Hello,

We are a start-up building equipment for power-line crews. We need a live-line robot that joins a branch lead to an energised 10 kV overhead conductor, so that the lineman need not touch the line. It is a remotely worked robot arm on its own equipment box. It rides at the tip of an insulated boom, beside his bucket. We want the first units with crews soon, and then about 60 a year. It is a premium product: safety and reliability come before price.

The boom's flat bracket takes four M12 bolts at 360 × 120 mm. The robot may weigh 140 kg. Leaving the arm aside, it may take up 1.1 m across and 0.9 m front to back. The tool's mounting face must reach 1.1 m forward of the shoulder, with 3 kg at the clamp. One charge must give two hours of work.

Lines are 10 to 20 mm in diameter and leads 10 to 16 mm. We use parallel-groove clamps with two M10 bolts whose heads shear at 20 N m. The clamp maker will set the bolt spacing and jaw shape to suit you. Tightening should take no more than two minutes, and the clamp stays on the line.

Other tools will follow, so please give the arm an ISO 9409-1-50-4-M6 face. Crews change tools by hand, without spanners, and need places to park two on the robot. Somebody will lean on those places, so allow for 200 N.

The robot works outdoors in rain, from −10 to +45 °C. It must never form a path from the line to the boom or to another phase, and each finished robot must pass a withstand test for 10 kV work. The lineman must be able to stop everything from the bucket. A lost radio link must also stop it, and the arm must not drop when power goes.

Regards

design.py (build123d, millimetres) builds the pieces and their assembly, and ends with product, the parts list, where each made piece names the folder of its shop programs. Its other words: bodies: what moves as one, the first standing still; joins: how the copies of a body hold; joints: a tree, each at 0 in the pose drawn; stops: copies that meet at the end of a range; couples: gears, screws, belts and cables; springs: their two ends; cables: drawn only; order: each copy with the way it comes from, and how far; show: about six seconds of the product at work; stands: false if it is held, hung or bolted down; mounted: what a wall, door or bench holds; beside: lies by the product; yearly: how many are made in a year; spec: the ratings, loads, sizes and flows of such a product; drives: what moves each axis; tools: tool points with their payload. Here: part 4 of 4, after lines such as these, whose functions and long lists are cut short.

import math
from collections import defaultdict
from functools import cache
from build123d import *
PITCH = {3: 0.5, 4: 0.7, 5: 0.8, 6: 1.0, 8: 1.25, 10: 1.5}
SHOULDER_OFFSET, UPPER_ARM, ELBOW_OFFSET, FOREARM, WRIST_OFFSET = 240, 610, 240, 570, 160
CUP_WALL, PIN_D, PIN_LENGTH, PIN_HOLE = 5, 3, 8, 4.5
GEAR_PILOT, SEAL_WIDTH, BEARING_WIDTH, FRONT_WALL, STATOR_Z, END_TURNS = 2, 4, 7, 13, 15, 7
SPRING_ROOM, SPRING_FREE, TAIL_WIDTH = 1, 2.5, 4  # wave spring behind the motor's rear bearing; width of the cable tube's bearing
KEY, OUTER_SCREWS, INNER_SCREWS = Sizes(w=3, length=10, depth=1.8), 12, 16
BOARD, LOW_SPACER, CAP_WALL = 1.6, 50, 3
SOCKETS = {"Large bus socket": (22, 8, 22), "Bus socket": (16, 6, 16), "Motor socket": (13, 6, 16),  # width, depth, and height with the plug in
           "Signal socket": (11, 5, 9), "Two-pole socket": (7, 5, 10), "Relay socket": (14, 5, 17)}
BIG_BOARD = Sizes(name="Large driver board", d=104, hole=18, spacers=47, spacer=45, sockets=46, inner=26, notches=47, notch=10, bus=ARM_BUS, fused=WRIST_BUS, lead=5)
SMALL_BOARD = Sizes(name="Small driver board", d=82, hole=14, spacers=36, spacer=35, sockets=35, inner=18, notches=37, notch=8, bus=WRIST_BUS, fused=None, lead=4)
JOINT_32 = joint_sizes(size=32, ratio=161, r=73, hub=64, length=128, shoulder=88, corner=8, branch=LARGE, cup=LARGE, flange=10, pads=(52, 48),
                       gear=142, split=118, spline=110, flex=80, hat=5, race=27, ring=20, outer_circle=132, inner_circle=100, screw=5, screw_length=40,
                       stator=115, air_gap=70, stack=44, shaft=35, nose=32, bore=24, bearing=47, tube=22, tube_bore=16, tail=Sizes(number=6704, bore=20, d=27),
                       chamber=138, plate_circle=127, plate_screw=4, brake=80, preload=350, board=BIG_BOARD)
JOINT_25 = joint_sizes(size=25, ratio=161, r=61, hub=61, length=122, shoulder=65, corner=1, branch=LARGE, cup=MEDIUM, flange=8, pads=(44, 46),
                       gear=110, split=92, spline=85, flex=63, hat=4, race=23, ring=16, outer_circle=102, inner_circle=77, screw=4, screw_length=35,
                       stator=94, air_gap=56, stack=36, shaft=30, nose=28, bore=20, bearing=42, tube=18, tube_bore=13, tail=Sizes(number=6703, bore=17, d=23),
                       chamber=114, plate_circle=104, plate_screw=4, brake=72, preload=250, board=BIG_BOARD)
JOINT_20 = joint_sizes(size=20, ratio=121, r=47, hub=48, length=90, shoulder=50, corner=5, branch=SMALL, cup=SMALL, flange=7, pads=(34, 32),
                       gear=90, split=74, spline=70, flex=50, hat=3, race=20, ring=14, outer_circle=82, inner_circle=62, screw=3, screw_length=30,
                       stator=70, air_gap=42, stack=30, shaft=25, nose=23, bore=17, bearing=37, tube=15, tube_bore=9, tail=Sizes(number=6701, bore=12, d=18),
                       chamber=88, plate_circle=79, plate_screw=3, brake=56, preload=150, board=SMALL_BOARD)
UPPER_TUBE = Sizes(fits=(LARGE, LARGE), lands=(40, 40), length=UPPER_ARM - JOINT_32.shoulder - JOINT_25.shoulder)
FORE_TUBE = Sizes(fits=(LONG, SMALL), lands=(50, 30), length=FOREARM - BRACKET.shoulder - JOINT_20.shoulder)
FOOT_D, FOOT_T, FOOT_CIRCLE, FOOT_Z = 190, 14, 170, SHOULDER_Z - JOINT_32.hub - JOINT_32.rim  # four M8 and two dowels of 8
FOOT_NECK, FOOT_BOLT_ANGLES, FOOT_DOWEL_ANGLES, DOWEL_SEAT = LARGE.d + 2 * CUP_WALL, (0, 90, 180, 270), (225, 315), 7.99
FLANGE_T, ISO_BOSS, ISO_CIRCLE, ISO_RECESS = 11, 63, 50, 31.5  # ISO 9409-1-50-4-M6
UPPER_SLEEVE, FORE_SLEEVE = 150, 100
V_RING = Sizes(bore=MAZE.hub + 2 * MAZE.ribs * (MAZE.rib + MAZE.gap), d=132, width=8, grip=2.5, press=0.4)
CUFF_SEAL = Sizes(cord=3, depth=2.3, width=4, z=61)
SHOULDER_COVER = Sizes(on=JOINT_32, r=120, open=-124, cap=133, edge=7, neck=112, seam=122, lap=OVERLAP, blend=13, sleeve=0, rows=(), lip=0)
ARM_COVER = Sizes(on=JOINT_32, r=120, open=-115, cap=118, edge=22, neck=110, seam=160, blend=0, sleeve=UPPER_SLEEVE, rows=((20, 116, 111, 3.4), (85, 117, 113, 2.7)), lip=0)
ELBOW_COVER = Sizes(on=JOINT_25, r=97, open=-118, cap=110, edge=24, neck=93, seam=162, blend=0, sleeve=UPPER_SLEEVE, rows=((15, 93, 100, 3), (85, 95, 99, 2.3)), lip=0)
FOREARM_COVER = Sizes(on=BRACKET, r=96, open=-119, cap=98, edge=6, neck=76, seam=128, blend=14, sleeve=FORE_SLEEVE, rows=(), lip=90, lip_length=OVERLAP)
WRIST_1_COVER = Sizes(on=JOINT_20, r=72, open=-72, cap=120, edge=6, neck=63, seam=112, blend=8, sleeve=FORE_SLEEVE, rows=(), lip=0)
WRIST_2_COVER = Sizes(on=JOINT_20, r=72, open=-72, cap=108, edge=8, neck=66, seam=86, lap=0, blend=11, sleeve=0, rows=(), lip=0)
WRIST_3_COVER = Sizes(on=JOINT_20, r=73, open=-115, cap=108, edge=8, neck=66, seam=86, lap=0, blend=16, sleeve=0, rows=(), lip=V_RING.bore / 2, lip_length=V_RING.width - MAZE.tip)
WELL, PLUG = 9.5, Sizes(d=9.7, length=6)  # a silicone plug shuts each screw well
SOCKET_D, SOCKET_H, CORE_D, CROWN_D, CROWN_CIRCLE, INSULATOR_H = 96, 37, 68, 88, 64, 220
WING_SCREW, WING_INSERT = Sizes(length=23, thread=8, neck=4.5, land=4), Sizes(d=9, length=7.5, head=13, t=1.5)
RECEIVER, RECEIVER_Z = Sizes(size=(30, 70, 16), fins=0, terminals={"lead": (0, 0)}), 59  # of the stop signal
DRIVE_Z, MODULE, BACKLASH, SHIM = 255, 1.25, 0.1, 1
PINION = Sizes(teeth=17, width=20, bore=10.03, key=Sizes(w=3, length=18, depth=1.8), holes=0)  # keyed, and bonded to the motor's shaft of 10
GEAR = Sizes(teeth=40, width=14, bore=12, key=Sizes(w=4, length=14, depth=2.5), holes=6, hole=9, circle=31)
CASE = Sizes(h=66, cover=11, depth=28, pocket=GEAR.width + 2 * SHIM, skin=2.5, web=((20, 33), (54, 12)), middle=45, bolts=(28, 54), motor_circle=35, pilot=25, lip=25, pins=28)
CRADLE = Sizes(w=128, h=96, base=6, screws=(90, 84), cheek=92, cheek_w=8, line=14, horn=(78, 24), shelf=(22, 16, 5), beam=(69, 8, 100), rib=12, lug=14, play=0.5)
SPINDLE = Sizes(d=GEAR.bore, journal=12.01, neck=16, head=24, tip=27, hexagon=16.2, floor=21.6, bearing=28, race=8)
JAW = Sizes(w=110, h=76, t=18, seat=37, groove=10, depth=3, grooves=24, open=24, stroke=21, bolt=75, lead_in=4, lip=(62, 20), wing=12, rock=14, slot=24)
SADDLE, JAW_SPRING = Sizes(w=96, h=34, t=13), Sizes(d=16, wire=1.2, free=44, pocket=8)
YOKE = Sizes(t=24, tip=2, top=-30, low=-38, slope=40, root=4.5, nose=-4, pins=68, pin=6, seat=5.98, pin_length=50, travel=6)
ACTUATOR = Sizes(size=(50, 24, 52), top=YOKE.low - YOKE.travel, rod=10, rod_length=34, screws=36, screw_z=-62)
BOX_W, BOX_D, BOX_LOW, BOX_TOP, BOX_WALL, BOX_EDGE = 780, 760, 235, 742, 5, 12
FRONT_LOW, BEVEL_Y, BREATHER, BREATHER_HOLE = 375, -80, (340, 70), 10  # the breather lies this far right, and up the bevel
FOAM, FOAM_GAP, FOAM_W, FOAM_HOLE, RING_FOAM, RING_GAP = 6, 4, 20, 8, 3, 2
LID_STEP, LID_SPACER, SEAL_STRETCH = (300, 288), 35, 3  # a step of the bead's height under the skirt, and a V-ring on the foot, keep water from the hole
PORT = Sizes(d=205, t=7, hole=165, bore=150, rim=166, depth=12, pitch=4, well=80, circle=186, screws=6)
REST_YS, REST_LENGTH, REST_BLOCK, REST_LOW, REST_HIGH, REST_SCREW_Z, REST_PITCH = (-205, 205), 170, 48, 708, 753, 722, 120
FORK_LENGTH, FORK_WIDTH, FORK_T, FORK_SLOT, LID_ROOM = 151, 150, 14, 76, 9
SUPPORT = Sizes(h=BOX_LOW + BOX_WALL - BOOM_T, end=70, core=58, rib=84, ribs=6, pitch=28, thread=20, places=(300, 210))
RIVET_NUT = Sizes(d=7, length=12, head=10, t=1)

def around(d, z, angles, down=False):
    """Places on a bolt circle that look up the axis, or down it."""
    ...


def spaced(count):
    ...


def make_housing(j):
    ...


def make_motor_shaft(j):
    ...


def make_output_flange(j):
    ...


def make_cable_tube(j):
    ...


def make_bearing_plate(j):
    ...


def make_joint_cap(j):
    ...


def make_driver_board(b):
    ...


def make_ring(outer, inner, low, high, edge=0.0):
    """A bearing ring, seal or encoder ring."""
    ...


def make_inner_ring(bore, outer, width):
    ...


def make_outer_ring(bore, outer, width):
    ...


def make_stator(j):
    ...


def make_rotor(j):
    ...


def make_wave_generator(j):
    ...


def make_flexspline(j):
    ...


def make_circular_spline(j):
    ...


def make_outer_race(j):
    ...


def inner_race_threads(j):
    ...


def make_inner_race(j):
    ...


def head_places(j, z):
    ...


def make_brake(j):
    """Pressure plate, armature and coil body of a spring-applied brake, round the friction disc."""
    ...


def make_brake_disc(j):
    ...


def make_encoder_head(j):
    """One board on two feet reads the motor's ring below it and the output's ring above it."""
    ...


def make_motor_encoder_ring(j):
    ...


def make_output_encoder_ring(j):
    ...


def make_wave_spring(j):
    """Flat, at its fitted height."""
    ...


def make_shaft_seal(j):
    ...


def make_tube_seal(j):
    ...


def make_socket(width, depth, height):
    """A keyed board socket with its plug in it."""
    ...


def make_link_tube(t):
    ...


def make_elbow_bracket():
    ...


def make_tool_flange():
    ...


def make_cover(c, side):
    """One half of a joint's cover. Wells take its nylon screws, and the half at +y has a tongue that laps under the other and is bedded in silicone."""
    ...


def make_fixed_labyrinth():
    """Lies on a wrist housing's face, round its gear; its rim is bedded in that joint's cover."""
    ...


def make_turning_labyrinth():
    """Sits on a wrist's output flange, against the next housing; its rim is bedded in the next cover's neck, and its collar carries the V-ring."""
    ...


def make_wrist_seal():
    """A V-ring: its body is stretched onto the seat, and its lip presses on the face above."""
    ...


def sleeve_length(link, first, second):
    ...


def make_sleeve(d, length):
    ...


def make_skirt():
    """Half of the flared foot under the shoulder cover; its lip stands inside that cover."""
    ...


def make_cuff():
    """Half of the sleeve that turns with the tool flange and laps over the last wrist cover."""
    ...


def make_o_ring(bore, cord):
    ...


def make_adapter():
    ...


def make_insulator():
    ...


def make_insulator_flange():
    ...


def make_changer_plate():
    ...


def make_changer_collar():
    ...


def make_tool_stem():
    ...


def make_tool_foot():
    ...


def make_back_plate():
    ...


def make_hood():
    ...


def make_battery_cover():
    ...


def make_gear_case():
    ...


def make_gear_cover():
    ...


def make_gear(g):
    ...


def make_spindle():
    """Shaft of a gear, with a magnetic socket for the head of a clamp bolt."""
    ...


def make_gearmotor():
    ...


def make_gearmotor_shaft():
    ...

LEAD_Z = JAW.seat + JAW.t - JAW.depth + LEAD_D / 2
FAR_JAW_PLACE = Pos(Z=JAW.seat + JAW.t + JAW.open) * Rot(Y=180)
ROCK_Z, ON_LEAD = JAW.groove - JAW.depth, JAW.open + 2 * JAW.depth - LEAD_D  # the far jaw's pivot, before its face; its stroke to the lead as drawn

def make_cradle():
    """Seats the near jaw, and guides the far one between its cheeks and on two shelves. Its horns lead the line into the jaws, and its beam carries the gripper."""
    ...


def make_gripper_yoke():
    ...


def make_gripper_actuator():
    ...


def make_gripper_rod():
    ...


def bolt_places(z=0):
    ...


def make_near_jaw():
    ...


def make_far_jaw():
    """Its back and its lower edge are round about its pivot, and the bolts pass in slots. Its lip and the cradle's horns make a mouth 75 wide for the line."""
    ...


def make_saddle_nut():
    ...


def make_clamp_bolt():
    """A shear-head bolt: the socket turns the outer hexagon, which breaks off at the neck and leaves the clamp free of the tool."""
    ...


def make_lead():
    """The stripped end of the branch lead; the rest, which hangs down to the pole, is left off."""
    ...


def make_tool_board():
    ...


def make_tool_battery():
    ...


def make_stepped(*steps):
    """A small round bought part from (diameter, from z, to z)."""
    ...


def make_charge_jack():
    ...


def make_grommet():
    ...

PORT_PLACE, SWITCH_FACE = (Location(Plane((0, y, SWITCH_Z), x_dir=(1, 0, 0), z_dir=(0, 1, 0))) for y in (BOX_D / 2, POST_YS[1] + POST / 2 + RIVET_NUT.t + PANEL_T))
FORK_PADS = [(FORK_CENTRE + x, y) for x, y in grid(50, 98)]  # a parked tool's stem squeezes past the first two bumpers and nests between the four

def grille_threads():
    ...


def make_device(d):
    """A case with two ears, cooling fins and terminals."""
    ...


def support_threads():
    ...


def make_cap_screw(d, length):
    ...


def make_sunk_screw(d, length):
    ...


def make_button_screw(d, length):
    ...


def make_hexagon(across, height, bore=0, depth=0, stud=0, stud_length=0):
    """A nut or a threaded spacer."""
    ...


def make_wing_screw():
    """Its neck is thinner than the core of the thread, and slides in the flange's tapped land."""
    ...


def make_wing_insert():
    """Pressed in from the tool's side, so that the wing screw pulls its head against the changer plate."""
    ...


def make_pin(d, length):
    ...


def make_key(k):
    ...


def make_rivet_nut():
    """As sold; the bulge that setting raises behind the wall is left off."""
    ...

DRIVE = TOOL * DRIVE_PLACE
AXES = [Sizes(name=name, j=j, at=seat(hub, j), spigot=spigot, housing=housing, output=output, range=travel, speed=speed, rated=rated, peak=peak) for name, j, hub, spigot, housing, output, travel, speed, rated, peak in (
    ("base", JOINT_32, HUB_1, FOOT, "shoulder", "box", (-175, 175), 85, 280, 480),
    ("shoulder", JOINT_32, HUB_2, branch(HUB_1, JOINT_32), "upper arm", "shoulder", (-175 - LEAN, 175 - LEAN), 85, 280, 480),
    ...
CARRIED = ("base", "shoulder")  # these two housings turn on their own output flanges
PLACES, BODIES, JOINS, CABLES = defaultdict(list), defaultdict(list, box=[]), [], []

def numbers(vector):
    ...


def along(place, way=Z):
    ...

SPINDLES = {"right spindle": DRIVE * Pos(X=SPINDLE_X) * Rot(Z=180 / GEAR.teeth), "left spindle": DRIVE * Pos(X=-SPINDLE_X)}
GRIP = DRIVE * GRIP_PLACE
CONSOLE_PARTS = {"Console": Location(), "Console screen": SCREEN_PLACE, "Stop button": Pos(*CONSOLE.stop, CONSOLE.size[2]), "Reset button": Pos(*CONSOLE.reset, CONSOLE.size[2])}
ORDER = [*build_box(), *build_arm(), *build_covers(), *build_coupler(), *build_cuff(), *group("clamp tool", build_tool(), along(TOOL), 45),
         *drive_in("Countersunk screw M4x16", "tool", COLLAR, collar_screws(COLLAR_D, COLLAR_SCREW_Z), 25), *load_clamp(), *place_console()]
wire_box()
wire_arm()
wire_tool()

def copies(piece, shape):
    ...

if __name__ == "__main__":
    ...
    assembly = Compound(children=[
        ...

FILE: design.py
        *copies("Wave generator 32", make_wave_generator(JOINT_32)),  # Wave generator 32
        *copies("Flexspline 32", make_flexspline(JOINT_32)),  # Flexspline 32
        *copies("Circular spline 32", make_circular_spline(JOINT_32)),  # Circular spline 32
        *copies("Outer race 32", make_outer_race(JOINT_32)),  # Outer race 32
        *copies("Inner race 32", make_inner_race(JOINT_32)),  # Inner race 32
        *copies("Brake 32", make_brake(JOINT_32)),  # Brake 32
        *copies("Brake disc 32", make_brake_disc(JOINT_32)),  # Brake disc 32
        *copies("Encoder head 32", make_encoder_head(JOINT_32)),  # Encoder head 32
        *copies("Motor encoder ring 32", make_motor_encoder_ring(JOINT_32)),  # Motor encoder ring 32
        *copies("Output encoder ring 32", make_output_encoder_ring(JOINT_32)),  # Output encoder ring 32
        *copies("Shaft seal 32", make_shaft_seal(JOINT_32)),  # Shaft seal 32
        *copies("Tube seal 32", make_tube_seal(JOINT_32)),  # Tube seal 32
        *copies("Bearing 6807 inner", make_inner_ring(JOINT_32.shaft, JOINT_32.bearing, BEARING_WIDTH)),  # Bearing 6807 inner
        *copies("Bearing 6807 outer", make_outer_ring(JOINT_32.shaft, JOINT_32.bearing, BEARING_WIDTH)),  # Bearing 6807 outer
        *copies("Bearing 6704 inner", make_inner_ring(JOINT_32.tail.bore, JOINT_32.tail.d, TAIL_WIDTH)),  # Bearing 6704 inner
        *copies("Bearing 6704 outer", make_outer_ring(JOINT_32.tail.bore, JOINT_32.tail.d, TAIL_WIDTH)),  # Bearing 6704 outer
        *copies("Wave spring 32", make_wave_spring(JOINT_32)),  # Wave spring 32
        *copies("Housing 25", make_housing(JOINT_25)),  # Housing 25
        *copies("Motor shaft 25", make_motor_shaft(JOINT_25)),  # Motor shaft 25
        *copies("Bearing plate 25", make_bearing_plate(JOINT_25)),  # Bearing plate 25
        *copies("Output flange 25", make_output_flange(JOINT_25)),  # Output flange 25
        *copies("Cable tube 25", make_cable_tube(JOINT_25)),  # Cable tube 25
        *copies("Joint cap 25", make_joint_cap(JOINT_25)),  # Joint cap 25
        *copies("Stator 25", make_stator(JOINT_25)),  # Stator 25
        *copies("Rotor 25", make_rotor(JOINT_25)),  # Rotor 25
        *copies("Wave generator 25", make_wave_generator(JOINT_25)),  # Wave generator 25
        *copies("Flexspline 25", make_flexspline(JOINT_25)),  # Flexspline 25
        *copies("Circular spline 25", make_circular_spline(JOINT_25)),  # Circular spline 25
        *copies("Outer race 25", make_outer_race(JOINT_25)),  # Outer race 25
        *copies("Inner race 25", make_inner_race(JOINT_25)),  # Inner race 25
        *copies("Brake 25", make_brake(JOINT_25)),  # Brake 25
        *copies("Brake disc 25", make_brake_disc(JOINT_25)),  # Brake disc 25
        *copies("Encoder head 25", make_encoder_head(JOINT_25)),  # Encoder head 25
        *copies("Motor encoder ring 25", make_motor_encoder_ring(JOINT_25)),  # Motor encoder ring 25
        *copies("Output encoder ring 25", make_output_encoder_ring(JOINT_25)),  # Output encoder ring 25
        *copies("Shaft seal 25", make_shaft_seal(JOINT_25)),  # Shaft seal 25
        *copies("Tube seal 25", make_tube_seal(JOINT_25)),  # Tube seal 25
        *copies("Bearing 6806 inner", make_inner_ring(JOINT_25.shaft, JOINT_25.bearing, BEARING_WIDTH)),  # Bearing 6806 inner
        *copies("Bearing 6806 outer", make_outer_ring(JOINT_25.shaft, JOINT_25.bearing, BEARING_WIDTH)),  # Bearing 6806 outer
        *copies("Bearing 6703 inner", make_inner_ring(JOINT_25.tail.bore, JOINT_25.tail.d, TAIL_WIDTH)),  # Bearing 6703 inner
        *copies("Bearing 6703 outer", make_outer_ring(JOINT_25.tail.bore, JOINT_25.tail.d, TAIL_WIDTH)),  # Bearing 6703 outer
        *copies("Wave spring 25", make_wave_spring(JOINT_25)),  # Wave spring 25
        *copies("Housing 20", make_housing(JOINT_20)),  # Housing 20
        *copies("Motor shaft 20", make_motor_shaft(JOINT_20)),  # Motor shaft 20
        *copies("Bearing plate 20", make_bearing_plate(JOINT_20)),  # Bearing plate 20
        *copies("Output flange 20", make_output_flange(JOINT_20)),  # Output flange 20
        *copies("Cable tube 20", make_cable_tube(JOINT_20)),  # Cable tube 20
        *copies("Joint cap 20", make_joint_cap(JOINT_20)),  # Joint cap 20
        *copies("Stator 20", make_stator(JOINT_20)),  # Stator 20
        *copies("Rotor 20", make_rotor(JOINT_20)),  # Rotor 20
        *copies("Wave generator 20", make_wave_generator(JOINT_20)),  # Wave generator 20
        *copies("Flexspline 20", make_flexspline(JOINT_20)),  # Flexspline 20
        *copies("Circular spline 20", make_circular_spline(JOINT_20)),  # Circular spline 20
        *copies("Outer race 20", make_outer_race(JOINT_20)),  # Outer race 20
        *copies("Inner race 20", make_inner_race(JOINT_20)),  # Inner race 20
        *copies("Brake 20", make_brake(JOINT_20)),  # Brake 20
        *copies("Brake disc 20", make_brake_disc(JOINT_20)),  # Brake disc 20
        *copies("Encoder head 20", make_encoder_head(JOINT_20)),  # Encoder head 20
        *copies("Motor encoder ring 20", make_motor_encoder_ring(JOINT_20)),  # Motor encoder ring 20
        *copies("Output encoder ring 20", make_output_encoder_ring(JOINT_20)),  # Output encoder ring 20
        *copies("Shaft seal 20", make_shaft_seal(JOINT_20)),  # Shaft seal 20
        *copies("Tube seal 20", make_tube_seal(JOINT_20)),  # Tube seal 20
        *copies("Bearing 6805 inner", make_inner_ring(JOINT_20.shaft, JOINT_20.bearing, BEARING_WIDTH)),  # Bearing 6805 inner
        *copies("Bearing 6805 outer", make_outer_ring(JOINT_20.shaft, JOINT_20.bearing, BEARING_WIDTH)),  # Bearing 6805 outer
        *copies("Bearing 6701 inner", make_inner_ring(JOINT_20.tail.bore, JOINT_20.tail.d, TAIL_WIDTH)),  # Bearing 6701 inner
        *copies("Bearing 6701 outer", make_outer_ring(JOINT_20.tail.bore, JOINT_20.tail.d, TAIL_WIDTH)),  # Bearing 6701 outer
        *copies("Wave spring 20", make_wave_spring(JOINT_20)),  # Wave spring 20
        *copies("Large driver board", make_driver_board(BIG_BOARD)),  # Large driver board
        *copies("Small driver board", make_driver_board(SMALL_BOARD)),  # Small driver board
        *copies("Large bus socket", make_socket(*SOCKETS["Large bus socket"])),  # Large bus socket
        *copies("Bus socket", make_socket(*SOCKETS["Bus socket"])),  # Bus socket
        *copies("Motor socket", make_socket(*SOCKETS["Motor socket"])),  # Motor socket
        *copies("Signal socket", make_socket(*SOCKETS["Signal socket"])),  # Signal socket
        *copies("Two-pole socket", make_socket(*SOCKETS["Two-pole socket"])),  # Two-pole socket
        *copies("Relay socket", make_socket(*SOCKETS["Relay socket"])),  # Relay socket
        *copies("Upper arm tube", make_link_tube(UPPER_TUBE)),  # Upper arm tube
        *copies("Forearm tube", make_link_tube(FORE_TUBE)),  # Forearm tube
        *copies("Elbow bracket", make_elbow_bracket()),  # Elbow bracket
        *copies("Tool flange", make_tool_flange()),  # Tool flange
        *copies("Shoulder cover A", make_cover(SHOULDER_COVER, 1)),  # Shoulder cover A
        *copies("Shoulder cover B", make_cover(SHOULDER_COVER, -1)),  # Shoulder cover B
        *copies("Upper arm cover A", make_cover(ARM_COVER, 1)),  # Upper arm cover A
        *copies("Upper arm cover B", make_cover(ARM_COVER, -1)),  # Upper arm cover B
        *copies("Elbow cover A", make_cover(ELBOW_COVER, 1)),  # Elbow cover A
        *copies("Elbow cover B", make_cover(ELBOW_COVER, -1)),  # Elbow cover B
        *copies("Forearm cover A", make_cover(FOREARM_COVER, 1)),  # Forearm cover A
        *copies("Forearm cover B", make_cover(FOREARM_COVER, -1)),  # Forearm cover B
        *copies("Wrist 1 cover A", make_cover(WRIST_1_COVER, 1)),  # Wrist 1 cover A
        *copies("Wrist 1 cover B", make_cover(WRIST_1_COVER, -1)),  # Wrist 1 cover B
        *copies("Wrist 2 cover A", make_cover(WRIST_2_COVER, 1)),  # Wrist 2 cover A
        *copies("Wrist 2 cover B", make_cover(WRIST_2_COVER, -1)),  # Wrist 2 cover B
        *copies("Wrist 3 cover A", make_cover(WRIST_3_COVER, 1)),  # Wrist 3 cover A
        *copies("Wrist 3 cover B", make_cover(WRIST_3_COVER, -1)),  # Wrist 3 cover B
        *copies("Upper arm sleeve", make_sleeve(UPPER_SLEEVE, sleeve_length(UPPER_ARM, ARM_COVER, ELBOW_COVER))),  # Upper arm sleeve
        *copies("Forearm sleeve", make_sleeve(FORE_SLEEVE, sleeve_length(FOREARM, FOREARM_COVER, WRIST_1_COVER))),  # Forearm sleeve
        *copies("Skirt", make_skirt()),  # Skirt
        *copies("Cuff", make_cuff()),  # Cuff
        *copies("Fixed labyrinth", make_fixed_labyrinth()),  # Fixed labyrinth
        *copies("Turning labyrinth", make_turning_labyrinth()),  # Turning labyrinth
        *copies("Wrist seal", make_wrist_seal()),  # Wrist seal
        *copies("Cuff seal", make_o_ring(CORE_D, CUFF_SEAL.cord)),  # Cuff seal
        *copies("Well plug", make_stepped((PLUG.d, -PLUG.length, 0))),  # Well plug
        *copies("Adapter", make_adapter()),  # Adapter
        *copies("Insulator", make_insulator()),  # Insulator
        *copies("Insulator flange", make_insulator_flange()),  # Insulator flange
        *copies("Changer plate", make_changer_plate()),  # Changer plate
        *copies("Changer collar", make_changer_collar()),  # Changer collar
        *copies("Tool stem", make_tool_stem()),  # Tool stem
        *copies("Tool foot", make_tool_foot()),  # Tool foot
        *copies("Back plate", make_back_plate()),  # Back plate
        *copies("Hood", make_hood()),  # Hood
        *copies("Battery cover", make_battery_cover()),  # Battery cover
        *copies("Gear case", make_gear_case()),  # Gear case
        *copies("Gear cover", make_gear_cover()),  # Gear cover
        *copies("Spindle", make_spindle()),  # Spindle
        *copies("Gearmotor", make_gearmotor()),  # Gearmotor
        *copies("Gearmotor shaft", make_gearmotor_shaft()),  # Gearmotor shaft
        *copies("Cradle", make_cradle()),  # Cradle
        *copies("Gripper yoke", make_gripper_yoke()),  # Gripper yoke
        *copies("Gripper actuator", make_gripper_actuator()),  # Gripper actuator
        *copies("Gripper rod", make_gripper_rod()),  # Gripper rod
        *copies("Tool board", make_tool_board()),  # Tool board
        *copies("Tool battery", make_tool_battery()),  # Tool battery
        *copies("Stop receiver", make_device(RECEIVER)),  # Stop receiver
        *copies("Charge jack", make_charge_jack()),  # Charge jack
        *copies("Jack nut", make_hexagon(13, 4, 8)),  # Jack nut
        *copies("Grommet", make_grommet()),  # Grommet
        *copies("Lead", make_lead()),  # Lead
        *copies("Pinion", make_gear(PINION)),  # Pinion
        *copies("Gear", make_gear(GEAR)),  # Gear
        *copies("Shim", make_ring(17, 12.1, 0, SHIM)),  # Shim
        *copies("Bearing 6001 inner", make_inner_ring(SPINDLE.d, SPINDLE.bearing, SPINDLE.race)),  # Bearing 6001 inner
        *copies("Bearing 6001 outer", make_outer_ring(SPINDLE.d, SPINDLE.bearing, SPINDLE.race)),  # Bearing 6001 outer
        *copies("Magnet", make_stepped((10, 0, 3))),  # Magnet
        *copies("Lamp", make_stepped((8, -16, 0), (10, 0, 6))),  # Lamp
        *copies("Tool switch", make_stepped((10, -22, 0), (14, 0, 2), (8, 2, 5))),  # Tool switch
        *copies("Near jaw", make_near_jaw()),  # Near jaw
        *copies("Far jaw", make_far_jaw()),  # Far jaw
        *copies("Saddle nut", make_saddle_nut()),  # Saddle nut
        *copies("Jaw spring", make_ring(JAW_SPRING.d, JAW_SPRING.d - 2 * JAW_SPRING.wire, 0, JAW.open + JAW_SPRING.pocket)),  # Jaw spring
        *copies("Clamp bolt", make_clamp_bolt()),  # Clamp bolt
        *copies("Key", make_key(KEY)),  # Key
        *copies("Gear key", make_key(GEAR.key)),  # Gear key
        *copies("Washer M4", make_ring(9, 4.3, 0, 0.8)),  # Washer M4
        *copies("Washer M8", make_ring(16, 8.4, 0, 1.6)),  # Washer M8
        *copies("Washer M10", make_ring(20, 10.5, 0, 2)),  # Washer M10
        *copies("Nylon spacer M4", make_ring(FOAM_HOLE, 4.3, 0, FOAM_GAP)),  # Nylon spacer M4
        *copies("Nylon spacer M6", make_ring(12, 6.4, 0, RING_GAP)),  # Nylon spacer M6
        *copies("Wave washer", make_ring(12, 6.4, 0, 0.5)),  # Wave washer
        *copies("Rivet nut", make_rivet_nut()),  # Rivet nut
        *copies("Wing screw", make_wing_screw()),  # Wing screw
        *copies("Wing insert", make_wing_insert()),  # Wing insert
        *copies("Locating pin", make_pin(PIN_D, PIN_LENGTH)),  # Locating pin
        *copies("Dowel 6x12", make_pin(6, 12)),  # Dowel 6x12
        *copies("Dowel 6x50", make_pin(YOKE.pin, YOKE.pin_length)),  # Dowel 6x50
        *copies("Dowel 8x20", make_pin(8, 20)),  # Dowel 8x20
        *copies("Insert", make_ring(5, 4, -5, 0)),  # Insert
        *copies("Standoff", make_ring(4.2, 3, 0, 12)),  # Standoff
        *copies("Weld nut", make_hexagon(18, 10.8, 12)),  # Weld nut
        *copies("Lamp nut", make_hexagon(11, 3, 8)),  # Lamp nut
        *copies("Large washer M6", make_ring(18, 6.4, 0, 1.6)),  # Large washer M6
        *copies("Panel nut", make_hexagon(27, 5, 22)),  # Panel nut
        *copies("Spacer M3x35", make_hexagon(5.5, 35, 3, 8, 3, 6)),  # Spacer M3x35
        *copies("Spacer M3x45", make_hexagon(5.5, BIG_BOARD.spacer, 3, 8, 3, 6)),  # Spacer M3x45
        *copies("Spacer M3x50", make_hexagon(5.5, 50, 3, 8, 3, 6)),  # Spacer M3x50
        *copies("Spacer M4x35", make_hexagon(7, 35, 4, 11, 4, 8)),  # Spacer M4x35
        *copies("Button screw M3x8", make_button_screw(3, 8)),  # Button screw M3x8
        *copies("Button screw M4x10", make_button_screw(4, 10)),  # Button screw M4x10
        *copies("Button screw M4x12", make_button_screw(4, 12)),  # Button screw M4x12
        *copies("Button screw M4x35", make_button_screw(4, 35)),  # Button screw M4x35
        *copies("Button screw M4x8", make_button_screw(4, 8)),  # Button screw M4x8
        *copies("Button screw M5x10", make_button_screw(5, 10)),  # Button screw M5x10
        *copies("Button screw M5x16", make_button_screw(5, 16)),  # Button screw M5x16
        *copies("Button screw M6x35", make_button_screw(6, 35)),  # Button screw M6x35
        *copies("Countersunk screw M4x12", make_sunk_screw(4, 12)),  # Countersunk screw M4x12
        *copies("Countersunk screw M4x16", make_sunk_screw(4, 16)),  # Countersunk screw M4x16
        *copies("Countersunk screw M5x12", make_sunk_screw(5, 12)),  # Countersunk screw M5x12
        *copies("Countersunk screw M5x16", make_sunk_screw(5, 16)),  # Countersunk screw M5x16
        *copies("Countersunk screw M5x20", make_sunk_screw(5, 20)),  # Countersunk screw M5x20
        *copies("Countersunk screw M5x25", make_sunk_screw(5, 25)),  # Countersunk screw M5x25
        *copies("Countersunk screw M6x25", make_sunk_screw(6, 25)),  # Countersunk screw M6x25
        *copies("Countersunk screw M6x30", make_sunk_screw(6, 30)),  # Countersunk screw M6x30
        *copies("Countersunk screw M10x25", make_sunk_screw(10, 25)),  # Countersunk screw M10x25
        *copies("Nylon screw M4x10", make_button_screw(4, 10)),  # Nylon screw M4x10
        *copies("Nylon screw M4x12", make_button_screw(4, 12)),  # Nylon screw M4x12
        *copies("Nylon screw M4x14", make_button_screw(4, 14)),  # Nylon screw M4x14
        *copies("Nylon screw M4x16", make_button_screw(4, 16)),  # Nylon screw M4x16
        *copies("Nylon screw M6x25", make_button_screw(6, 25)),  # Nylon screw M6x25
        *copies("Nylon screw M6x35", make_button_screw(6, 35)),  # Nylon screw M6x35
        *copies("Screw M3x16", make_cap_screw(3, 16)),  # Screw M3x16
        *copies("Screw M3x25", make_cap_screw(3, 25)),  # Screw M3x25
        *copies("Screw M3x30", make_cap_screw(3, 30)),  # Screw M3x30
        *copies("Screw M4x16", make_cap_screw(4, 16)),  # Screw M4x16
        *copies("Screw M4x35", make_cap_screw(4, 35)),  # Screw M4x35
        *copies("Screw M5x16", make_cap_screw(5, 16)),  # Screw M5x16
        *copies("Screw M5x40", make_cap_screw(5, 40)),  # Screw M5x40
        *copies("Screw M6x16", make_cap_screw(6, 16)),  # Screw M6x16
        *copies("Screw M8x25", make_cap_screw(8, 25)),  # Screw M8x25
        *copies("Screw M10x25", make_cap_screw(10, 25)),  # Screw M10x25
    ])


# ================================================================ the product
def made(material, finish, *names):
    return {name: {"folder": name.lower().replace(" ", "_"), "material": material, "finish": finish} for name in names}


def bought(name, finish, grams=None, material="steel", **more):
    return {"bought": name, "finish": finish, "material": material, **({"grams": grams} if grams else {}), **more}


def threads(places, d, depth, male=False, pitch=None):
    return [{"male": male, "d": d, "pitch": pitch or PITCH[d], "from": numbers(p.position), "to": numbers((p * Pos(Z=-depth)).position)} for p in places]

def joint_pieces(j, motor, brake, grams):
    """grams: stator, rotor, wave generator, flexspline, circular spline, outer race, inner race, brake, disc."""
    gear = f"strain wave reducer, hat type with crossed-roller bearing, size {j.size}, {j.ratio}:1"
    frameless = f"frameless motor {j.stator} mm, 48 V {motor}"
    holding, number = f"spring-applied brake 24 V {brake}", 6800 + j.shaft // 5
    ball = "BEARING 6805" if number == 6805 else f"ball bearing {number}-2RS {j.shaft} x {j.bearing} x {BEARING_WIDTH}"
    tail = f"ball bearing {j.tail.number}-2RS {j.tail.bore} x {j.tail.d} x {TAIL_WIDTH}"
    units = [("Stator", frameless, "copper"), ("Rotor", frameless, "blackened steel"), ("Wave generator", gear, "steel"),
             ("Flexspline", gear, "steel"), ("Circular spline", gear, "blackened steel"), ("Outer race", gear, "steel"), ("Inner race", gear, "steel"), ("Brake", holding, "zinc steel"), ("Brake disc", holding, "blackened steel")]
    pieces = {f"{name} {j.size}": bought(what, finish, g) for (name, what, finish), g in zip(units, grams)}
    pieces[f"Inner race {j.size}"]["threads"] = threads(inner_race_threads(j), j.screw, 14)
    pieces[f"Brake {j.size}"]["threads"] = threads(head_places(j, j.encoder_z), 3, 9)
    return {**pieces, **made(ALUMINIUM, "aluminium", *(f"{name} {j.size}" for name in ("Housing", "Bearing plate", "Output flange", "Cable tube"))),
            **made("alloy steel 42CrMo4", "steel", f"Motor shaft {j.size}"), **made("PA12", "#7f9db5 plastic", f"Joint cap {j.size}"),
            f"Encoder head {j.size}": bought(f"dual absolute magnetic encoder head 5 V, {j.brake - 2} mm", "green plastic", 20, "FR4"),
            f"Motor encoder ring {j.size}": bought(f"magnetic encoder ring on a clamp hub, bore {j.nose}", "black plastic", 18),
            f"Output encoder ring {j.size}": bought(f"magnetic encoder ring on a clamp hub, bore {j.tail.bore - 1}", "black plastic", 18),
            f"Shaft seal {j.size}": bought(f"lip seal {j.shaft} x {j.shaft + 10} x {SEAL_WIDTH}", "black rubber", 4, "rubber NBR"),
            f"Tube seal {j.size}": bought(f"lip seal {j.tube} x {j.nose} x {SEAL_WIDTH}", "black rubber", 2, "rubber NBR"),
            f"Wave spring {j.size}": bought(f"wave spring for a bearing of {j.bearing}, free height {SPRING_FREE}, {j.preload} N at {SPRING_ROOM}", "blackened steel", 2),
            f"Bearing {j.tail.number} inner": bought(tail, "steel"), f"Bearing {j.tail.number} outer": bought(tail, "steel"),
            f"Bearing {number} inner": bought(ball, "steel", j.shaft // 3), f"Bearing {number} outer": bought(ball, "steel", j.shaft // 2)}


def screw_pieces():
    kinds = {"Screw": ("ISO4762", "blackened steel", "steel"), "Countersunk screw": ("ISO10642", "stainless steel", "stainless steel"),
             "Button screw": ("ISO7380", "stainless steel", "stainless steel"), "Nylon screw": ("ISO7380", YELLOW_PLASTIC, "PA6")}
    split_names = {name: name.rpartition(" ") for name in PLACES}
    return {name: bought(f"{kinds[kind][0]} {size}", kinds[kind][1], material=kinds[kind][2]) for name, (kind, _, size) in split_names.items() if kind in kinds}


ALUMINIUM, LAMINATE, YELLOW, YELLOW_PLASTIC, WHITE, IVORY = "aluminium 6061-T6", "phenolic laminate", "#f0b400 paint", "#f0b400 plastic", "#f4f5f7 plastic", "#d9d8c3 paint"
ORIGIN, CLAMP, GEARMOTOR = [Location()], "parallel-groove clamp, line 70 to 240 mm2, lead 70 to 150 mm2, two M10 bolts", "DC motor 42 mm with gearhead 319:1, 24 V 75 W, 15 N m, 22 at peak, 22 rpm"
GRIPPER, PANEL_THREAD = "linear actuator with a self-locking screw, 24 V 5 W, 300 N, stroke 16, 3 mm/s", threads(ORIGIN, 22, 40, True, 1.5)
REMOTE = "fail-safe radio remote control with its own battery, two joysticks, screen, two-channel emergency stop and reset"
INSPECTION_PORT = f"screw-in inspection port {PORT.bore} mm with O-ring and flange gasket"
PIECES = {
    **made("mild steel S235", "grey paint", "Boom plate", "Deck", "Arm plate", "Post", "Rail"), **made("aluminium 5052-H32", "aluminium", "Panel", "Switch plate"),
    **made(LAMINATE, "#a8672f plastic", "Rest beam", "Rest arm"), **made("PA12", "#f4f5f7 paint", "Fan duct"),
    **made("HDPE", WHITE, "Box shell"), **made("ABS", WHITE, "Lid", "Hatch", "Pedestal", "Pedestal flange"),
    **made("foam", "black rubber", "Pedestal gasket", "Lid gasket", "Hatch gasket"), **made("rubber EPDM", "black rubber", "Battery pad"),
    **made("acetal (POM)", WHITE, "Rest block", "Rest fork", "Insulator", "Insulator flange"),
    **made(ALUMINIUM, "aluminium", "Foot", "Upper arm tube", "Forearm tube", "Elbow bracket", "Tool flange", "Adapter", "Tool stem", "Gear case", "Gear cover", "Gripper yoke"),
    **made("acetal (POM)", "#202022 plastic", "Changer plate"), **made(ALUMINIUM, "#202022 anodised", "Tool foot"), **made(ALUMINIUM, "#6d706e anodised", "Changer collar"), **made(ALUMINIUM, IVORY, "Back plate"),
    **made("PA12", YELLOW, "Skirt", "Cuff", "Fixed labyrinth", "Turning labyrinth", *(name for name in PLACES if " cover " in name)), **made("HDPE", YELLOW_PLASTIC, "Upper arm sleeve", "Forearm sleeve"),
    **made("HDPE", "#d9d8c3 plastic", "Hood"), **made("PA12", IVORY, "Battery cover"), **made("PA12", "dark grey plastic", "Cradle"),
    **made("steel C45", "blackened steel", "Gear"), **made("alloy steel 42CrMo4", "blackened steel", "Pinion", "Spindle"),
    **made("FR4", "green plastic", BIG_BOARD.name, SMALL_BOARD.name, "Tool board"),
    **joint_pieces(JOINT_32, "800 W, 3.2 N m", "4 N m 12 W", (1150, 330, 430, 320, 620, 880, 650, 560, 80)),
    **joint_pieces(JOINT_25, "500 W, 1.7 N m", "2 N m 9 W", (600, 190, 200, 160, 280, 420, 340, 400, 60)),
    **joint_pieces(JOINT_20, "250 W, 0.8 N m", "1 N m 6 W", (290, 90, 110, 90, 170, 260, 200, 230, 40)),
    "Large bus socket": bought("keyed socket and plug, 2 power and 3 signal poles, 60 A", "yellow plastic", 7, "PA6"),
    "Bus socket": bought("keyed socket and plug, 2 power and 3 signal poles, 30 A", "yellow plastic", 3, "PA6"),
    "Two-pole socket": bought("keyed socket and plug, 2 poles, 3 A", "white plastic", 1, "PA6"), "Relay socket": bought("keyed socket and plug, 4 poles, 8 A", "black plastic", 2, "PA6"),
    "Motor socket": bought("keyed socket and plug, 3 power poles, 30 A", "yellow plastic", 3, "PA6"),
    "Signal socket": bought("keyed socket and plug, 6 poles, 2 A", "white plastic", 1, "PA6"),
    "Battery": bought("LiFePO4 battery 48 V 30 Ah, 60 A, with management board, protection and thermistor", "#2c4a7a plastic", 14000, "ABS"),
    "Arm controller": bought("fanless robot controller with CAN and Ethernet, 24 V 30 W", "dark grey paint", 1400, "aluminium"),
    "Safety relay": bought("two-channel safety relay 24 V, with monitored reset, feedback loop and four outputs 48 V 3 A", "yellow plastic", 350, "PC"), "Radio": bought("wireless bridge with inside antenna, 24 V 6 W", "white plastic", 180, "ABS"),
    "Stop transmitter": bought("transmitter of a fail-safe radio stop, 24 V 2 W", "yellow plastic", 120, "ABS"),
    "Stop receiver": bought("receiver of a fail-safe radio stop, 24 V 1 W, with two force-guided contacts 8 A in series", "yellow plastic", 60, "ABS"),
    "Converter": bought("DC converter 48 V to 24 V, 120 W, fused input", "aluminium", 420, "aluminium"),
    "Power module": bought("precharge and regenerative clamp module 48 V 50 A", "aluminium", 650, "aluminium"),
    "Contactor": bought("DC contactor 48 V 100 A, coil 24 V 2 W, with mirror contact", "black plastic", 200, "PA6"), "Fuse holder": bought("fuse holder with two fuses 58 V, 50 A and 5 A", "black plastic", 110, "PA6"),
    "Console": bought(REMOTE, WHITE, 1000, "ABS"), "Console screen": bought(REMOTE, "#77797b plastic", 500, "ABS"),
    "Stop button": bought(REMOTE, "red plastic", 30, "PA6"), "Reset button": bought(REMOTE, "black plastic", 10, "PA6"),
    "Console receiver": bought("receiver of a fail-safe radio remote control, 24 V 3 W, with two force-guided stop contacts and a reset contact", "yellow plastic", 160, "ABS"),
    "Port ring": bought(INSPECTION_PORT, WHITE, 110, "PP", threads=threads([Pos(Z=3)], PORT.bore, PORT.depth + 3, pitch=PORT.pitch)),
    "Port lid": bought(INSPECTION_PORT, WHITE, 105, "PP", threads=threads([Pos(Z=3)], PORT.bore, PORT.depth, True, PORT.pitch)),
    "Wrist seal": bought(f"V-ring seal, narrow section, for a shaft of {V_RING.bore:g} and a fitted width of {V_RING.width - 1} to {V_RING.width + 1}", "black rubber", 12, "rubber EPDM"),
    "Cuff seal": bought(f"ORING {CORE_D}x{CUFF_SEAL.cord}", "white rubber", material="silicone"),
    "Isolator": bought("battery isolator switch 48 V 100 A", "black plastic", 110, "PA6", threads=PANEL_THREAD),
    "Charge socket": bought("charging socket 58 V 15 A with cap", "black plastic", 40, "PA6", threads=PANEL_THREAD),
    "Panel nut": bought("lock nut M22x1.5", "black plastic", 4, "PA6", threads=threads([Pos(Z=5)], 22, 5, pitch=1.5)),
    "Grille": bought("louvred filter grille 148 mm", "#c9ccd3 plastic", 110, "ABS", threads=threads(grille_threads(), 4, 6.5)), "Fan": bought("fan 120 x 25, 24 V 3 W", "black plastic", 150, "PBT"),
    "Slot bush": bought("edge bush 300 x 44", "black rubber", 12, "rubber EPDM"), "Rest pad": bought("push-in rubber bumper 30 x 8", "black rubber", 7, "rubber EPDM"),
    "Post insulator": bought("cast epoxy post insulator 24 kV, 50 kV withstand, 4 kN, 230 high, with M10 inserts", "#8a3b24 plastic", 1400, "epoxy", threads=threads(support_threads(), 10, SUPPORT.thread)),
    "Lid seal": bought(f"V-ring seal for a shaft of {FOOT_NECK}", "black rubber", 15, "rubber EPDM"),
    "Breather": bought("breather plug M10x1", "grey plastic", 2, "PA6", threads=threads(ORIGIN, BREATHER_HOLE, 12, True, 1)),
    "Breather nut": bought("lock nut M10x1", "grey plastic", material="PA6", threads=threads([Pos(Z=4)], BREATHER_HOLE, 4, pitch=1)),
    "Well plug": bought(f"silicone plug for a hole of {WELL}", "#f0b400 rubber", 0.5, "silicone"),
    "Nylon spacer M4": bought("nylon spacer 4.3 x 8 x 4", "white plastic", material="PA6"), "Nylon spacer M6": bought("nylon spacer 6.4 x 12 x 2", "white plastic", material="PA6"),
    "Earth stud": bought("flanged weld stud M8x14", "copper", 4), "Weld nut": bought("weld nut M12", "grey paint", 14),
    "Gearmotor": bought(GEARMOTOR, "steel", 680, threads=threads(around(CASE.motor_circle, 0, spaced(4)), 4, 10)), "Gearmotor shaft": bought(GEARMOTOR, "steel", 30),
    "Gripper actuator": bought(GRIPPER, "black plastic", 130, "aluminium"), "Gripper rod": bought(GRIPPER, "stainless steel", 15, "stainless steel", threads=threads([Pos(Z=YOKE.low)], 5, 12)),
    "Charge jack": {"bought": "JACK 5.5x2.1"}, "Jack nut": {"bought": "ISO4035 M8x1"},
    "Bearing 6001 inner": bought("BEARING 6001", "steel"), "Bearing 6001 outer": bought("BEARING 6001", "steel"), "Magnet": {"bought": "MAGNET 10x3"},
    "Tool battery": bought("cased lithium-ion pack 24 V 2.5 Ah, 10 A, with socket, protection, fuse and thermistor", "#2c4a7a plastic", 350, "ABS"),
    "Tool switch": bought("latching push switch M10", "stainless steel", 8, threads=threads(ORIGIN, 10, 12, True)),
    "Lamp": bought("panel indicator lamp M8x0.75, 24 V 10 mA", "dark grey plastic", 2, "PC", threads=threads(ORIGIN, 8, 14, True, 0.75)),
    "Lamp nut": bought("lock nut M8x0.75", "stainless steel", 1, "stainless steel", threads=threads([Pos(Z=3)], 8, 3, pitch=0.75)),
    "Large washer M6": bought("large washer ISO 7093 6.4 x 18 x 1.6", "stainless steel", material="stainless steel"), "Washer M8": {"bought": "ISO7089 M8"}, "Washer M10": {"bought": "ISO7089 M10"},
    "Grommet": bought("grommet 12 x 6", "black rubber", 1, "rubber EPDM"),
    # The clamp, its bolts and the lead are the work. Once both heads have sheared and the gripper is open, the tool backs off them, and they stay on the line
    "Near jaw": bought("pressure half of a " + CLAMP, "aluminium", 300, "aluminium", prop=True),
    "Far jaw": bought("rocking half, with guide lip, of a " + CLAMP, "aluminium", 290, "aluminium"),
    "Saddle nut": bought("saddle nut of a " + CLAMP, "aluminium", 105, "aluminium", threads=threads(bolt_places(-JAW.t), 10, SADDLE.t)),
    "Jaw spring": bought(f"compression spring {JAW_SPRING.wire} x {JAW_SPRING.d} x {JAW_SPRING.free}, 6.5 coils, ground, 1.2 N/mm", "stainless steel", 3, "stainless steel"),
    "Clamp bolt": bought(f"shear-head bolt M10x{JAW.bolt}, breaks off at 20 N m", "zinc steel", threads=threads(ORIGIN, 10, JAW.bolt, True)),
    "Lead": bought("insulated aluminium lead 150 mm2", "black rubber", 220, "aluminium", prop=True),
    "Rivet nut": bought("knurled rivet nut M5", "zinc steel", threads=threads([Pos(Z=RIVET_NUT.t)], 5, RIVET_NUT.length + RIVET_NUT.t)), "Wave washer": {"bought": "DIN137 M6"}, "Washer M4": {"bought": "ISO7089 M4"},
    "Key": bought("parallel key DIN 6885 A 3 x 3 x 10", "steel"), "Gear key": bought("parallel key DIN 6885 A 4 x 4 x 14", "steel"), "Shim": bought("shim ring 12 x 17 x 1", "steel"),
    "Wing screw": bought(f"captive wing screw M6x{WING_SCREW.length}, thread {WING_SCREW.thread}, neck {WING_SCREW.neck}", "stainless steel", material="stainless steel",
                         threads=threads([Pos(Z=WING_SCREW.thread - WING_SCREW.length)], 6, WING_SCREW.thread, True)),
    "Wing insert": bought("knurled press-in insert M6 with a head, 9 long", "stainless steel", material="stainless steel", threads=threads([Pos(Z=WING_INSERT.t)], 6, WING_INSERT.length + WING_INSERT.t)),
    "Dowel 6x50": {"bought": "ISO2338 6x50"},
    "Locating pin": {"bought": "ISO2338 3x8"}, "Dowel 6x12": {"bought": "ISO2338 6x12"}, "Dowel 8x20": {"bought": "ISO2338 8x20"}, "Insert": {"bought": "INSERT M4x5"}, "Standoff": {"bought": "STANDOFF M3x12"},
    **{f"Spacer M3x{h}": bought(f"hexagon spacer M3 x {h}, male and female", "aluminium", material="aluminium", threads=threads(ORIGIN, 3, 6, True) + threads([Pos(Z=h)], 3, 8)) for h in (SMALL_BOARD.spacer, BIG_BOARD.spacer, LOW_SPACER)},
    f"Spacer M4x{LID_SPACER}": bought(f"nylon hexagon spacer M4 x {LID_SPACER}, male and female", "white plastic", material="PA6", threads=threads(ORIGIN, 4, 8, True) + threads([Pos(Z=LID_SPACER)], 4, 11)),
    **screw_pieces(), **{f"Nylon screw {size}": bought(f"ISO7380 {size}", WHITE, material="PA6") for size in ("M4x10", "M4x14", "M6x25", "M6x35")},
    **{f"Countersunk screw {size}": bought(f"ISO10642 {size}", "blackened steel") for size in ("M4x12", "M4x16", "M5x12")}}


def hinge(name, on, moves, place, way=1, **more):
    return {"name": name, "type": "hinge", "on": on, "moves": moves, "at": numbers(place.position), "axis": numbers(along(place) * way), **more}


JOINTS, COUPLES = [], []
for a in AXES:
    carried = a.name in CARRIED
    on, moves = (a.output, a.housing) if carried else (a.housing, a.output)
    JOINTS += [hinge(a.name, on, moves, a.at, range=list(a.range)), hinge(a.name + " rotor", a.housing, a.name + " rotor", a.at)]
    COUPLES.append({"follows": a.name + " rotor", "drive": a.name, "ratio": -a.j.ratio if carried else a.j.ratio, "between": a.gear, "unit": True})
CLAMP_TURNS, LEAD_TURNS = (round(stroke / PITCH[10] * 360 * GEAR.teeth / PINION.teeth) for stroke in (JAW.stroke, ON_LEAD))
JOINTS += [hinge("clamp", "tool", "pinion", DRIVE, -1, range=[0, CLAMP_TURNS]), *(hinge(body, "tool", body, at) for body, at in SPINDLES.items()),
           {"name": "saddle", "type": "slide", "on": "tool", "moves": "saddle", "at": numbers((DRIVE * Pos(Z=CRADLE.cheek)).position), "axis": numbers(-along(DRIVE)), "range": [0, JAW.stroke], "comes_out": True},
           hinge("far jaw", "saddle", "far jaw", DRIVE * FAR_JAW_PLACE * Pos(Z=ROCK_Z) * Rot(Y=90), range=[-JAW.rock, JAW.rock]),
           {**hinge("port lid", "box", "port lid", PORT_PLACE), "type": "screw", "pitch": PORT.pitch, "range": [0, 360 * PORT.depth / PORT.pitch], "comes_out": True},
           {"name": "gripper", "type": "slide", "on": "tool", "moves": "gripper", "at": numbers((GRIP * Pos(Z=ACTUATOR.top)).position), "axis": numbers(-along(GRIP)), "range": [0, YOKE.travel]}]
COUPLES += [{"follows": body, "drive": "clamp", "ratio": PINION.teeth / GEAR.teeth, "between": [f"Gear-{k}", "Pinion-1"]} for k, body in enumerate(SPINDLES, 1)]
COUPLES += [{"follows": "saddle", "drive": body, "ratio": PITCH[10] / 360, "between": ["Saddle nut-1", f"Clamp bolt-{k}"]} for k, body in enumerate(SPINDLES, 1)]

product = {
    "name": "Live-line robot for 10 kV overhead lines",
    "yearly": 60,
    "pieces": PIECES,
    "bodies": dict(BODIES),
    "joins": JOINS,
    "joints": JOINTS,
    "couples": COUPLES,
    "springs": [{"copy": f"Jaw spring-{k}", "from": ["tool", numbers(p.position)], "to": ["far jaw", numbers((p * Pos(Z=JAW.open + JAW_SPRING.pocket)).position)]} for k, p in enumerate(PLACES["Jaw spring"], 1)],
    "stops": [{"joint": "gripper", "at": 0, "between": ["Gripper yoke-1", "Lead-1"]}, {"joint": "gripper", "at": YOKE.travel, "between": ["Gripper yoke-1", "Gripper actuator-1"]}],
    # Stretched level under full load, J2 to J5 work between their rated and their peak torque, so the controller only passes through that pose, and holds on the brakes while the clamp runs.
    # It also keeps the arm off the box and off itself, which the joints' full ranges would reach.
    "drives": [*({"joint": a.name, "by": a.motor, "rated": a.rated, "peak": a.peak, "speed": a.speed, "brake": True} for a in AXES),
               {"joint": "clamp", "by": ["Gearmotor-1", "Gearmotor shaft-1"], "rated": 15, "peak": 22, "speed": 130, "brake": False},
               {"joint": "gripper", "by": ["Gripper actuator-1", "Gripper rod-1"], "rated": 300, "peak": 300, "speed": 3, "brake": False}],
    "tools": [{"on": "Cradle-1", "at": numbers((DRIVE * Pos(Z=LEAD_Z)).position), "payload_kg": 3}],
    # 48 V, fused at 50 A: battery > isolator > fuse > two contactors in series > power module; the battery's minus goes straight to the power module (10 mm2).
    # 48 V bus, 50 A, which is all six joints at rated torque and top speed: power module > driver boards of J1, J2 and J3 in turn, through the hollow shafts (6 mm2, plugs 60 A).
    # Wrist bus, 16 A, and 24 for the moment of a peak: a 20 A fuse on J3's board > boards of J4, J5 and J6 (2.5 mm2; plugs and boards 30 A). J1 and J2 leave this socket empty.
    #   Each bus has a plus (orange), a minus (black), and CAN and the brake line (grey); the contacts are clipped into their plugs after threading. J6's spare socket holds the CAN terminator.
    #   Each board drives its motor (black lead; 21, 15 and 8 A peak), its brake (red; 24 V by PWM) and reads its encoder head (grey; 5 V).
    # Brake line, 48 V 1.3 A: 5 A fuse > safety relay > power module > bus. It alone feeds the brake coils, and through a damping filter on each board its gate drivers and logic.
    # 24 V, 5 A: 5 A fuse > converter > controller, safety relay, console receiver and both fans. The controller feeds the radio over its network lead and talks CAN to the power module.
    # Stop: the console's button > radio > the console receiver's two contacts, which also open when the console falls silent, and the controller's watchdog > safety relay
    #   > both contactor coils, the brake line and the stop transmitter. The brakes close and the gates go off even while a motor feeds back.
    #   The relay closes again only on the console's reset button, and only if both mirror contacts report their contactors open.
    # Bonding: power module's case > stud on the frame, which the foot joins to the arm. Charging: socket > the battery's management board.
    #   No wire crosses the ribbed insulator or the post insulators, or reaches the console or a wall of the box.
    # Tool, 24 V, fused at 6.3 A: its own pack (charged through the jack) > tool board > the stop receiver's contacts (yellow) > the bridges of gearmotor (4.6 A) and gripper (0.3 A).
    #   The contacts open when the transmitter falls silent, and the gripper then keeps its grip. The switch feeds receiver, lamp and logic, which takes its orders by radio.
    # The ties that hold the wires to panel and frame are left off, cores that twist round each other are drawn straight
    "cables": CABLES,
    "order": ORDER,
    "show": [{"move": {"base": -70, "shoulder": -35, "elbow": 65, "wrist 1": 30, "wrist 2": 40, "tool roll": 90}, "seconds": 1.5},
             {"move": {"base": 25, "shoulder": -20, "elbow": 40, "wrist 1": 20, "wrist 2": 0, "tool roll": -90}, "seconds": 1.5},
             {"move": {"base": 0, "shoulder": 0, "elbow": 0, "wrist 1": 0, "tool roll": 0}, "seconds": 1.2},
             {"move": {"clamp": LEAD_TURNS}, "seconds": 1.6, "steady": True}, {"move": {"gripper": YOKE.travel}, "seconds": 0.5}],
    "stands": False,
    "mounted": ["Boom plate-1"],
    "beside": [piece + "-1" for piece in CONSOLE_PARTS],
    "spec": {"grams": 125000, "volts": 48, "watts": 600, "run_hours": 2,
             "loads": [{"on": "Rest fork-1", "newtons": 200, "way": [0, 0, -1], "at": [-BOX_W / 2 - FORK_LENGTH, REST_YS[0] + FORK_PADS[0][1], REST_HIGH + FORK_T]}],  # a hand leans on a rest
             "mates": [["Tool flange-1", f"PCD {ISO_CIRCLE}"], ["Foot-1", f"PCD {FOOT_CIRCLE}"]]},
}
